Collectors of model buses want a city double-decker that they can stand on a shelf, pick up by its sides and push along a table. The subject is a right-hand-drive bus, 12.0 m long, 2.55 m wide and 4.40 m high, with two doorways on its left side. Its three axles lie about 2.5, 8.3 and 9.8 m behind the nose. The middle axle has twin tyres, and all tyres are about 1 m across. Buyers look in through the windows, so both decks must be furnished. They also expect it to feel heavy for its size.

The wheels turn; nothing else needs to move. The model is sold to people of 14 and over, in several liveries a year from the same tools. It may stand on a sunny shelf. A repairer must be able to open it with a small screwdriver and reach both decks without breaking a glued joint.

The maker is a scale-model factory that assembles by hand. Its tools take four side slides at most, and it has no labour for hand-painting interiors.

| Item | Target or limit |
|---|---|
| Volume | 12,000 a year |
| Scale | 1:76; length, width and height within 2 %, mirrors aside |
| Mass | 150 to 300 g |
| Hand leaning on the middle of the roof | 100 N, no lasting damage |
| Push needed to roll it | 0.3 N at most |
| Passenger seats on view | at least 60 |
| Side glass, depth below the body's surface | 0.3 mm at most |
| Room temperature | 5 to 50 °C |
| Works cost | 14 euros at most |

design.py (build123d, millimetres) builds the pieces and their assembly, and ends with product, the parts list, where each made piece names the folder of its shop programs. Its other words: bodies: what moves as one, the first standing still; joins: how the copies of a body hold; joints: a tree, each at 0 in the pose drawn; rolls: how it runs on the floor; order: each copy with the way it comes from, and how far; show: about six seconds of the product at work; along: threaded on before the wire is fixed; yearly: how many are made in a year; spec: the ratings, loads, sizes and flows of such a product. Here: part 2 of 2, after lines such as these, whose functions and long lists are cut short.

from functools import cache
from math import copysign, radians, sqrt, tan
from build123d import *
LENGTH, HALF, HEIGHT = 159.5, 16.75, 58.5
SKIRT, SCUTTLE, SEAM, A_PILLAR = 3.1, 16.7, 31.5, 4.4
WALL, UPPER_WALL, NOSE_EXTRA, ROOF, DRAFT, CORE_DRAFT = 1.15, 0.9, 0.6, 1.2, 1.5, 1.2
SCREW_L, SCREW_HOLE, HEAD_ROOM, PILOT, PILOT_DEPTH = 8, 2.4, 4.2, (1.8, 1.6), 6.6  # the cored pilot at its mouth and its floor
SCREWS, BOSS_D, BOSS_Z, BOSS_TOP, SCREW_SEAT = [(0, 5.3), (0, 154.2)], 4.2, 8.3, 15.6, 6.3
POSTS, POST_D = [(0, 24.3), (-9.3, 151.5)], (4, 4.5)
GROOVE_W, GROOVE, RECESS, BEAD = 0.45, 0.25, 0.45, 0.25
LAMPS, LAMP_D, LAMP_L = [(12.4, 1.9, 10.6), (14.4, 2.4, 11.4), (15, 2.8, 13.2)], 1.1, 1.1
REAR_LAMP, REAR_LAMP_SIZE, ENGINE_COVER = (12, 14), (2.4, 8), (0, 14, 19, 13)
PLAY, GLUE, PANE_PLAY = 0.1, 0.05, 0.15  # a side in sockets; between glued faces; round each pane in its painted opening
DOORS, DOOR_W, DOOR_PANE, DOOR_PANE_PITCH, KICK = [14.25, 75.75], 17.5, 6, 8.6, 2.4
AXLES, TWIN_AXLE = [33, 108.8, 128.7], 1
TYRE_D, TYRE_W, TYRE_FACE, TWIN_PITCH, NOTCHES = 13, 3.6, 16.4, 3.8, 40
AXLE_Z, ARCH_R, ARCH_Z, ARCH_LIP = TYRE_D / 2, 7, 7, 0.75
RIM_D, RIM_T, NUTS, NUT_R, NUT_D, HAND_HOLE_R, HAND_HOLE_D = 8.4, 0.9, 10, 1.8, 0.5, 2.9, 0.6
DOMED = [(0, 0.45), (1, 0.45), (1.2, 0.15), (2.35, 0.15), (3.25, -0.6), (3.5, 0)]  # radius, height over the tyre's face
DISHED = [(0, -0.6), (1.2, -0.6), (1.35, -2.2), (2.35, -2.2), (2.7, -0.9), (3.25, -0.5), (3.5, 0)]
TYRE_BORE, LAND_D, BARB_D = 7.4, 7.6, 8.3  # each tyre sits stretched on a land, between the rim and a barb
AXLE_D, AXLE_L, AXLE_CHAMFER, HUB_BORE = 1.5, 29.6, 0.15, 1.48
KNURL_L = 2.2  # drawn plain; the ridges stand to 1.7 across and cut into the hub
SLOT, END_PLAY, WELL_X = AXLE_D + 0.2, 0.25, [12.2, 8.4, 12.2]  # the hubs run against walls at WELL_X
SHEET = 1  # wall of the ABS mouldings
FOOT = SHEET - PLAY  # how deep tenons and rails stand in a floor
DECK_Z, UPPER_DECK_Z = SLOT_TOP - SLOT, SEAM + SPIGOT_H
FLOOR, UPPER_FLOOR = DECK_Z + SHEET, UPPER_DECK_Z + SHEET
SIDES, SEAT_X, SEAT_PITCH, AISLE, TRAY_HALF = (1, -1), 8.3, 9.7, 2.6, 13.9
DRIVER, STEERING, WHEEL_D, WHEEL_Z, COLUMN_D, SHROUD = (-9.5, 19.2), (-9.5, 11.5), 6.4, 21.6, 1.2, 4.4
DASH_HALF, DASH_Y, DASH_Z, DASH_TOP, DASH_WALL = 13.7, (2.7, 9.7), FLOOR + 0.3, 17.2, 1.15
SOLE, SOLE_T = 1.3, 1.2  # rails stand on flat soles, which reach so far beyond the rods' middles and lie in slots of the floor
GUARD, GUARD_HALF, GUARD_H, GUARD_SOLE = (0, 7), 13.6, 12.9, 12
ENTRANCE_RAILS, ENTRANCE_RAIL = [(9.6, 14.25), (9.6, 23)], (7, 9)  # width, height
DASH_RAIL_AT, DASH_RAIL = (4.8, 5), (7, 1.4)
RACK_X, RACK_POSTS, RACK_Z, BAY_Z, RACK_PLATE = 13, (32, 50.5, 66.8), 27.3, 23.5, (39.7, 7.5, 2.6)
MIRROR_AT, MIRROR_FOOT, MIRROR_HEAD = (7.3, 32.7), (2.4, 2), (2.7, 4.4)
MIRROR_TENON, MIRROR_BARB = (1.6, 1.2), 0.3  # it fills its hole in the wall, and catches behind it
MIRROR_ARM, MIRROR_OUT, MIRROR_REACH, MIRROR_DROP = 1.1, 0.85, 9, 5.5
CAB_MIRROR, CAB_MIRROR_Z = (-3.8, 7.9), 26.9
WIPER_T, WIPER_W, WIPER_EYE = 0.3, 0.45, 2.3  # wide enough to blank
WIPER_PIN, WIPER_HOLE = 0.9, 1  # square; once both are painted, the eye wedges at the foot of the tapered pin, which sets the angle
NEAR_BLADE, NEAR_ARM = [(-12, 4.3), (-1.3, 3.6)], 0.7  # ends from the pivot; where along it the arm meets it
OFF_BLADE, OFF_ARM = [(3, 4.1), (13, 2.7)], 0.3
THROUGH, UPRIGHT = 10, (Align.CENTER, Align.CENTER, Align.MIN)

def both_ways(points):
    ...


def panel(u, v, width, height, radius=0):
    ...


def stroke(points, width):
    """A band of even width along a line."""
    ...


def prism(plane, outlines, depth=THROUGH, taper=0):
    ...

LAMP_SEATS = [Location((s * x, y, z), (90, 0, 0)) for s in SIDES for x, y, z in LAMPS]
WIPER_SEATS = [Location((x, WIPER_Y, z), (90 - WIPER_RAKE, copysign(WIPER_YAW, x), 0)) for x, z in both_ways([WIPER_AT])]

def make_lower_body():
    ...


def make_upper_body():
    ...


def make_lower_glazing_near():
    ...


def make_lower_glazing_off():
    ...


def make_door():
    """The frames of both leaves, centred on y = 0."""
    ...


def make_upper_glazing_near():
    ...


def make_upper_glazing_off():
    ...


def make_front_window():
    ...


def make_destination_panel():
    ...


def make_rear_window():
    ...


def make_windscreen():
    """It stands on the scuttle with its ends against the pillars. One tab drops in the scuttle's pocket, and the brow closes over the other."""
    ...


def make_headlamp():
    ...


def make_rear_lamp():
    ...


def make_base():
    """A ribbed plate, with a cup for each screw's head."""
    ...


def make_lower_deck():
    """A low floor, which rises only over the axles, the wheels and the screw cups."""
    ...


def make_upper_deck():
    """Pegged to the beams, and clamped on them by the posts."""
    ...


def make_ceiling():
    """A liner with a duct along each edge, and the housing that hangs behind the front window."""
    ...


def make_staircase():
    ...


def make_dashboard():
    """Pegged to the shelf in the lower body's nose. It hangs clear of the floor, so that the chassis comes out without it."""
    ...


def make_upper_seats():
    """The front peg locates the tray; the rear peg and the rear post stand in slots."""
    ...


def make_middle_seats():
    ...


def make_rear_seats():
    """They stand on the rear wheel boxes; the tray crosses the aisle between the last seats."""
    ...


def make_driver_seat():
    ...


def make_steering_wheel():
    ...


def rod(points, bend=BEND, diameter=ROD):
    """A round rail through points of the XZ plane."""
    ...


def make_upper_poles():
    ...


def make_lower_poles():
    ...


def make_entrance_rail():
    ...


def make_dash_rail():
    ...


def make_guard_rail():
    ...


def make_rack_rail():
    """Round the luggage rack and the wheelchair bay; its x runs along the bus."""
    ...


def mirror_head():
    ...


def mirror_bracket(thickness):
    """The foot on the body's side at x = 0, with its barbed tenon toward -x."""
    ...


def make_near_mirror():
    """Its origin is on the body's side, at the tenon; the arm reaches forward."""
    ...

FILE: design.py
def make_off_mirror():
    out = 2 * PLAY + MIRROR_HEAD[0] / 2
    with BuildPart() as part:
        add(mirror_bracket(UPPER_WALL), rotation=(0, 0, 180))
        add(rod([(-PLAY, 0), (-out, 0), (-out, -MIRROR_DROP)], 0.7))
        with Locations((-out, 0, -MIRROR_DROP)):
            add(mirror_head())
    return part.part


def make_cab_mirror():
    """It hangs from the upper deck by a shouldered tenon."""
    top = UPPER_DECK_Z - CAB_MIRROR_Z
    with BuildPart() as part:
        add([mirror_head(), rod([(0, 0), (0, top)])])
        add([prism(Plane.XY.offset(top), panel(0, 0, *MIRROR_TENON), FOOT), prism(Plane.XY.offset(top), panel(0, 0, 2 * SOLE, 2 * SOLE - 0.4), -SHEET)])
    return part.part


def wiper(blade, along):
    start, end = map(Vector, blade)
    with BuildPart() as part:
        with BuildSketch():
            Circle(WIPER_EYE / 2)
            add([stroke([(0, 0), start + (end - start) * along], WIPER_W), stroke(blade, WIPER_W + 0.05)])
            Rectangle(WIPER_HOLE, WIPER_HOLE, mode=Mode.SUBTRACT)
        extrude(amount=WIPER_T)
    return part.part


def make_near_wiper():
    return wiper(NEAR_BLADE, NEAR_ARM)


def make_off_wiper():
    return wiper(OFF_BLADE, OFF_ARM)


def make_tyre():
    with BuildPart() as tyre:
        Cylinder(TYRE_D / 2, TYRE_W)
        fillet(tyre.edges().filter_by(GeomType.CIRCLE), 0.6)
        Cylinder(TYRE_BORE / 2, TYRE_W, mode=Mode.SUBTRACT)
        with Locations(*[(0, 0, s * TYRE_W / 2) for s in SIDES]):
            Cylinder(RIM_D / 2, 2 * RIM_T, mode=Mode.SUBTRACT)
            with PolarLocations(TYRE_D / 2, NOTCHES):
                Box(0.8, 0.35, 2.2, mode=Mode.SUBTRACT)
    return tyre.part


def hub(face, tyres, well_x):
    """Its axis is z, with the tyre's outer face at z = 0. It is cored from behind, round the axle's boss."""
    back, tip, web = well_x + END_PLAY - TYRE_FACE, AXLE_L / 2 - TYRE_FACE, min(z for _, z in face) - SHEET
    rim = [(RIM_D / 2 - 0.2, 0), (RIM_D / 2, -0.2), (RIM_D / 2, -RIM_T)]
    barb = TYRE_W - RIM_T + PLAY
    land = [(LAND_D, RIM_T), (LAND_D, barb), (BARB_D, barb), (BARB_D, barb + 0.2), (LAND_D, barb + 0.7)]
    lands = [(d / 2, -k * TWIN_PITCH - z) for k in range(tyres) for d, z in land]
    r, end = lands[-1]
    barrel = [(r - SHEET, end), (r - SHEET - PLAY, web)]
    boss = [(HUB_BORE / 2 + SHEET, web), (AXLE_D / 2 + FOOT, back), (AXLE_D / 2, back), (HUB_BORE / 2, tip - KNURL_L), (HUB_BORE / 2, tip), (0, tip)]
    with BuildPart() as part:
        with BuildSketch(Plane.XZ):
            Polygon(*face, *rim, *lands, *barrel, *boss, align=None)
        revolve(axis=Axis.Z)
        with Locations((0, 0, face[2][1])), PolarLocations(NUT_R, NUTS):
            Cylinder(NUT_D / 2, NUT_D)
    return part.part


def make_domed_hub():
    with BuildPart() as part:
        add(hub(DOMED, 1, WELL_X[0]))
        with Locations((0, 0, -0.7)), PolarLocations(HAND_HOLE_R, NUTS, 180 / NUTS):
            Cylinder(HAND_HOLE_D / 2, SHEET, align=UPRIGHT, mode=Mode.SUBTRACT)
    return part.part


def make_dished_hub():
    return hub(DISHED, 2, WELL_X[TWIN_AXLE])


def make_axle():
    with BuildPart() as axle:
        Cylinder(AXLE_D / 2, AXLE_L)
        chamfer(axle.edges().filter_by(GeomType.CIRCLE), AXLE_CHAMFER)
    return axle.part


def make_screw():  # TAPPING 2x8 with a cross recess
    with BuildPart() as screw:
        with BuildSketch(Plane.XZ):
            Polygon((0, -SCREW_L), (0.2, -SCREW_L), (1, 1.6 - SCREW_L), (1, 0), (1.9, 0), (1.9, 0.96), (1.3, 1.66), (0, 1.66), align=None)
        revolve(axis=Axis.Z)
    return screw.part


def on_axle(k, side, x):
    return Location((side * x, AXLES[k], AXLE_Z), (0, side * 90, 0))


TYRES = [(k, s, TYRE_FACE - TYRE_W / 2 - j * TWIN_PITCH) for k in range(3) for s in SIDES for j in range(1 + (k == TWIN_AXLE))]

if __name__ == "__main__":
    door, lamp, rear_lamp, rail = make_door(), make_headlamp(), make_rear_lamp(), make_entrance_rail()
    tyre, domed, dished, axle, screw = make_tyre(), make_domed_hub(), make_dished_hub(), make_axle(), make_screw()
    assembly = Compound(children=[
        Location() * make_lower_body(),  # Lower body-1
        Location() * make_upper_body(),  # Upper body-1
        Location() * make_windscreen(),  # Windscreen-1
        Location() * make_front_window(),  # Front window-1
        Location() * make_destination_panel(),  # Destination panel-1
        Location() * make_rear_window(),  # Rear window-1
        Location() * make_upper_glazing_near(),  # Upper glazing near-1
        Location() * make_upper_glazing_off(),  # Upper glazing off-1
        Location() * make_lower_glazing_near(),  # Lower glazing near-1
        Location() * make_lower_glazing_off(),  # Lower glazing off-1
        *[Location((0, y, 0)) * door for y in DOORS],  # Door
        *[at * lamp for at in LAMP_SEATS],  # Headlamp
        *[Location((x, LENGTH - RECESS, z), (-90, 0, 0)) * rear_lamp for x, z in both_ways([REAR_LAMP])],  # Rear lamp
        Location() * make_base(),  # Base-1
        Location() * make_lower_deck(),  # Lower deck-1
        Location() * make_upper_deck(),  # Upper deck-1
        Location() * make_ceiling(),  # Ceiling-1
        Location() * make_staircase(),  # Staircase-1
        Location() * make_dashboard(),  # Dashboard-1
        Location((*STEERING, DASH_TOP)) * make_steering_wheel(),  # Steering wheel-1
        Location((*DRIVER, FLOOR)) * make_driver_seat(),  # Driver seat-1
        Location() * make_upper_seats(),  # Upper seats-1
        Location() * make_middle_seats(),  # Middle seats-1
        Location() * make_rear_seats(),  # Rear seats-1
        Location() * make_upper_poles(),  # Upper poles-1
        Location() * make_lower_poles(),  # Lower poles-1
        *[Location((x, y, FLOOR)) * rail for x, y in ENTRANCE_RAILS],  # Entrance rail
        Location((*DASH_RAIL_AT, DASH_TOP)) * make_dash_rail(),  # Dash rail-1
        Location((*GUARD, UPPER_FLOOR)) * make_guard_rail(),  # Guard rail-1
        Location((RACK_X, 0, 0), (0, 0, 90)) * make_rack_rail(),  # Rack rail-1
        Location((HALF, *MIRROR_AT)) * make_near_mirror(),  # Near mirror-1
        Location((-HALF, *MIRROR_AT)) * make_off_mirror(),  # Off mirror-1
        Location((*CAB_MIRROR, CAB_MIRROR_Z)) * make_cab_mirror(),  # Cab mirror-1
        WIPER_SEATS[1] * make_near_wiper(),  # Near wiper-1
        WIPER_SEATS[0] * make_off_wiper(),  # Off wiper-1
        *[on_axle(k, 1, 0) * axle for k in range(3)],  # Axle
        *[on_axle(k, s, TYRE_FACE) * domed for k in (0, 2) for s in SIDES],  # Domed hub
        *[on_axle(TWIN_AXLE, s, TYRE_FACE) * dished for s in SIDES],  # Dished hub
        *[on_axle(*at) * tyre for at in TYRES],  # Tyre
        *[Location((x, y, z), (180, 0, 0)) * screw for places, z in ((SCREWS, SCREW_SEAT), (POSTS, SEAM)) for x, y in places],  # Screw
    ])

MADE = {
    ("zinc", "#b9ab88 metallic paint"): ["Lower body", "Upper body"],
    ("PS", "clear"): ["Windscreen", "Front window", "Rear window", "Upper glazing near", "Upper glazing off", "Lower glazing near", "Lower glazing off", "Headlamp"],
    ("PS", "red plastic"): ["Rear lamp"],
    ("PS", "black plastic"): ["Destination panel", "Door"],
    ("ABS", "black plastic"): ["Base", "Steering wheel", "Driver seat", "Cab mirror"],
    ("TPE", "black plastic"): ["Near mirror", "Off mirror"],  # they fold away from a knock
    ("ABS", "#76858f plastic"): ["Lower deck", "Upper deck", "Ceiling", "Staircase", "Dashboard"],
    ("ABS", "#8e1f3a plastic"): ["Upper seats", "Middle seats", "Rear seats"],
    ("ABS", "#d2b818 plastic"): ["Upper poles", "Lower poles", "Entrance rail", "Dash rail", "Guard rail", "Rack rail"],
    ("ABS", "silver paint"): ["Domed hub", "Dished hub"],
    ("TPE", "black rubber"): ["Tyre"],
    ("brass C260", "black paint"): ["Near wiper", "Off wiper"],  # blanked
    ("cold-heading steel C10C", "nickel"): ["Axle"],
}


def copies(name, count, first=1):
    return [f"{name}-{k}" for k in range(first, first + count)]


def one(*names):
    return [f"{name}-1" for name in names]


def put(names, way, travel=30):
    return {"put": names, "from": way, "travel": travel}


def from_inside(name, inward, step):
    return {"put": [name], "path": [[step * v for v in inward], [0, 0, -40]]}


UP, DOWN, NEAR, OFF, AHEAD, BEHIND = [0, 0, 1], [0, 0, -1], [1, 0, 0], [-1, 0, 0], [0, -1, 0], [0, 1, 0]
WHEEL_SETS = {"front axle": ("Axle-1", {"Domed hub-1": [1], "Domed hub-2": [2]}),
              "drive axle": ("Axle-2", {"Dished hub-1": [3, 4], "Dished hub-2": [5, 6]}),
              "tag axle": ("Axle-3", {"Domed hub-3": [7], "Domed hub-4": [8]})}
LOWER_GLASS = {"Lower glazing near-1": OFF, "Lower glazing off-1": NEAR}
UPPER_GLASS = {"Rear window-1": AHEAD, "Upper glazing near-1": OFF, "Upper glazing off-1": NEAR}
ON_LOWER_DECK, ON_BASE = one("Middle seats", "Rear seats", "Staircase", "Driver seat"), copies("Entrance rail", 2) + one("Rack rail", "Lower poles")
FRONT_PANES, WIPERS, MIRRORS = one("Front window", "Destination panel"), one("Near wiper", "Off wiper"), one("Near mirror", "Off mirror")
HEADLAMPS = copies("Headlamp", 2 * len(LAMPS))
# Solvent cement joins ABS to ABS, away from the glazing; on the zinc and the glazing the glue is clear and elastic.
GLUED = {"Lower body-1": [*LOWER_GLASS] + HEADLAMPS + WIPERS + copies("Rear lamp", 2) + one("Windscreen", "Dashboard"),
         "Upper body-1": [*UPPER_GLASS] + FRONT_PANES + one("Ceiling"),
         "Lower deck-1": ON_LOWER_DECK + one("Base"), "Base-1": ON_BASE,
         "Upper deck-1": one("Upper seats", "Upper poles", "Guard rail", "Cab mirror"),
         "Dashboard-1": one("Dash rail", "Steering wheel"), "Lower glazing near-1": copies("Door", 2)}


def wheel_set_steps(name, axle, hubs):
    steps = [{"put": [axle]}]
    for (hub_name, tyres), out, back in zip(hubs.items(), (NEAR, OFF), (OFF, NEAR)):
        steps += [{"group": f"wheel on {hub_name}", "steps": [{"put": [hub_name]}] + [put([f"Tyre-{k}"], back, 12) for k in tyres]}, put([f"@wheel on {hub_name}"], out, 12)]
    return {"group": name, "steps": steps}


product = {
    "name": "Die-cast tri-axle double-decker bus, 1:76",
    "yearly": 12000,
    "pieces": {name: {"folder": name.lower().replace(" ", "_"), "material": material, "finish": finish} for (material, finish), names in MADE.items() for name in names}
    | {"Screw": {"bought": "TAPPING 2x8"}},
    "bodies": {"bus": ["Lower body-1"]} | {name: [axle, *hubs, *(f"Tyre-{k}" for tyres in hubs.values() for k in tyres)] for name, (axle, hubs) in WHEEL_SETS.items()},
    "joins": [[piece, host, "glue"] for host, pieces in GLUED.items() for piece in pieces] + [[piece, "Upper body-1", "snap"] for piece in MIRRORS]
    # The hubs are pressed on the knurls; the tyres are stretched on over a barb
    + [[inner, outer, "press"] for axle, hubs in WHEEL_SETS.values() for hub_name, tyres in hubs.items() for inner, outer in [(axle, hub_name)] + [(hub_name, f"Tyre-{k}") for k in tyres]],
    "joints": [{"name": name, "type": "hinge", "on": "bus", "moves": name, "at": [0, y, AXLE_Z], "axis": NEAR} for name, y in zip(WHEEL_SETS, AXLES)],
    "rolls": {"along": AHEAD, "wheels": [["front axle", "Tyre-1"], ["drive axle", "Tyre-3"], ["tag axle", "Tyre-7"]]},
    "order": [
        {"put": one("Lower body")},
        *[from_inside(name, way, 3) for name, way in LOWER_GLASS.items()],
        put(copies("Door", 2), NEAR, 5),
        put(HEADLAMPS, AHEAD, 10),
        put(copies("Rear lamp", 2), BEHIND, 5),
        {"group": "cab", "steps": [{"put": one("Dashboard")}, put(one("Dash rail", "Steering wheel"), UP, 10)]},
        put(["@cab"], UP),
        put(one("Windscreen"), UP, 20),
        {"group": "upper saloon", "steps": [{"put": one("Upper deck")}, put(one("Upper seats"), UP), put(one("Upper poles", "Guard rail"), UP), put(one("Cab mirror"), DOWN, 10)]},
        put(["@upper saloon"], UP, 15),
        {"group": "top", "steps": [{"put": one("Upper body")}, *[from_inside(name, way, 1.7) for name, way in UPPER_GLASS.items()], put(one("Ceiling"), DOWN), *[put([name], AHEAD, 10) for name in FRONT_PANES]]},
        put(["@top"], UP),
        put(copies("Screw", 2, 3), DOWN, 40),
        {"group": "chassis", "steps": [{"put": one("Lower deck")}, *[step for name, parts in WHEEL_SETS.items() for step in (wheel_set_steps(name, *parts), put([f"@{name}"], DOWN, 15))],
                                       put(one("Base"), DOWN, 15), put(ON_LOWER_DECK, UP), put(ON_BASE, UP)]},
        put(["@chassis"], DOWN, 40),
        put(copies("Screw", 2), DOWN, 10),
        *[put([name], AHEAD, 5) for name in WIPERS],
        put(one("Near mirror"), NEAR, 5),
        put(one("Off mirror"), OFF, 5),
    ],
    "show": [{"move": {"roll": 90}, "seconds": 3}, {"move": {"roll": 0}, "seconds": 3}],
    "spec": {"size": [None, 158, 58], "grams": 200,  # nominal: 12 m by 4.4 m at 1:76
             "loads": [{"on": "Upper body-1", "newtons": 100, "way": DOWN, "at": [0, LENGTH / 2, HEIGHT]}]},  # a hand that leans on the roof
}
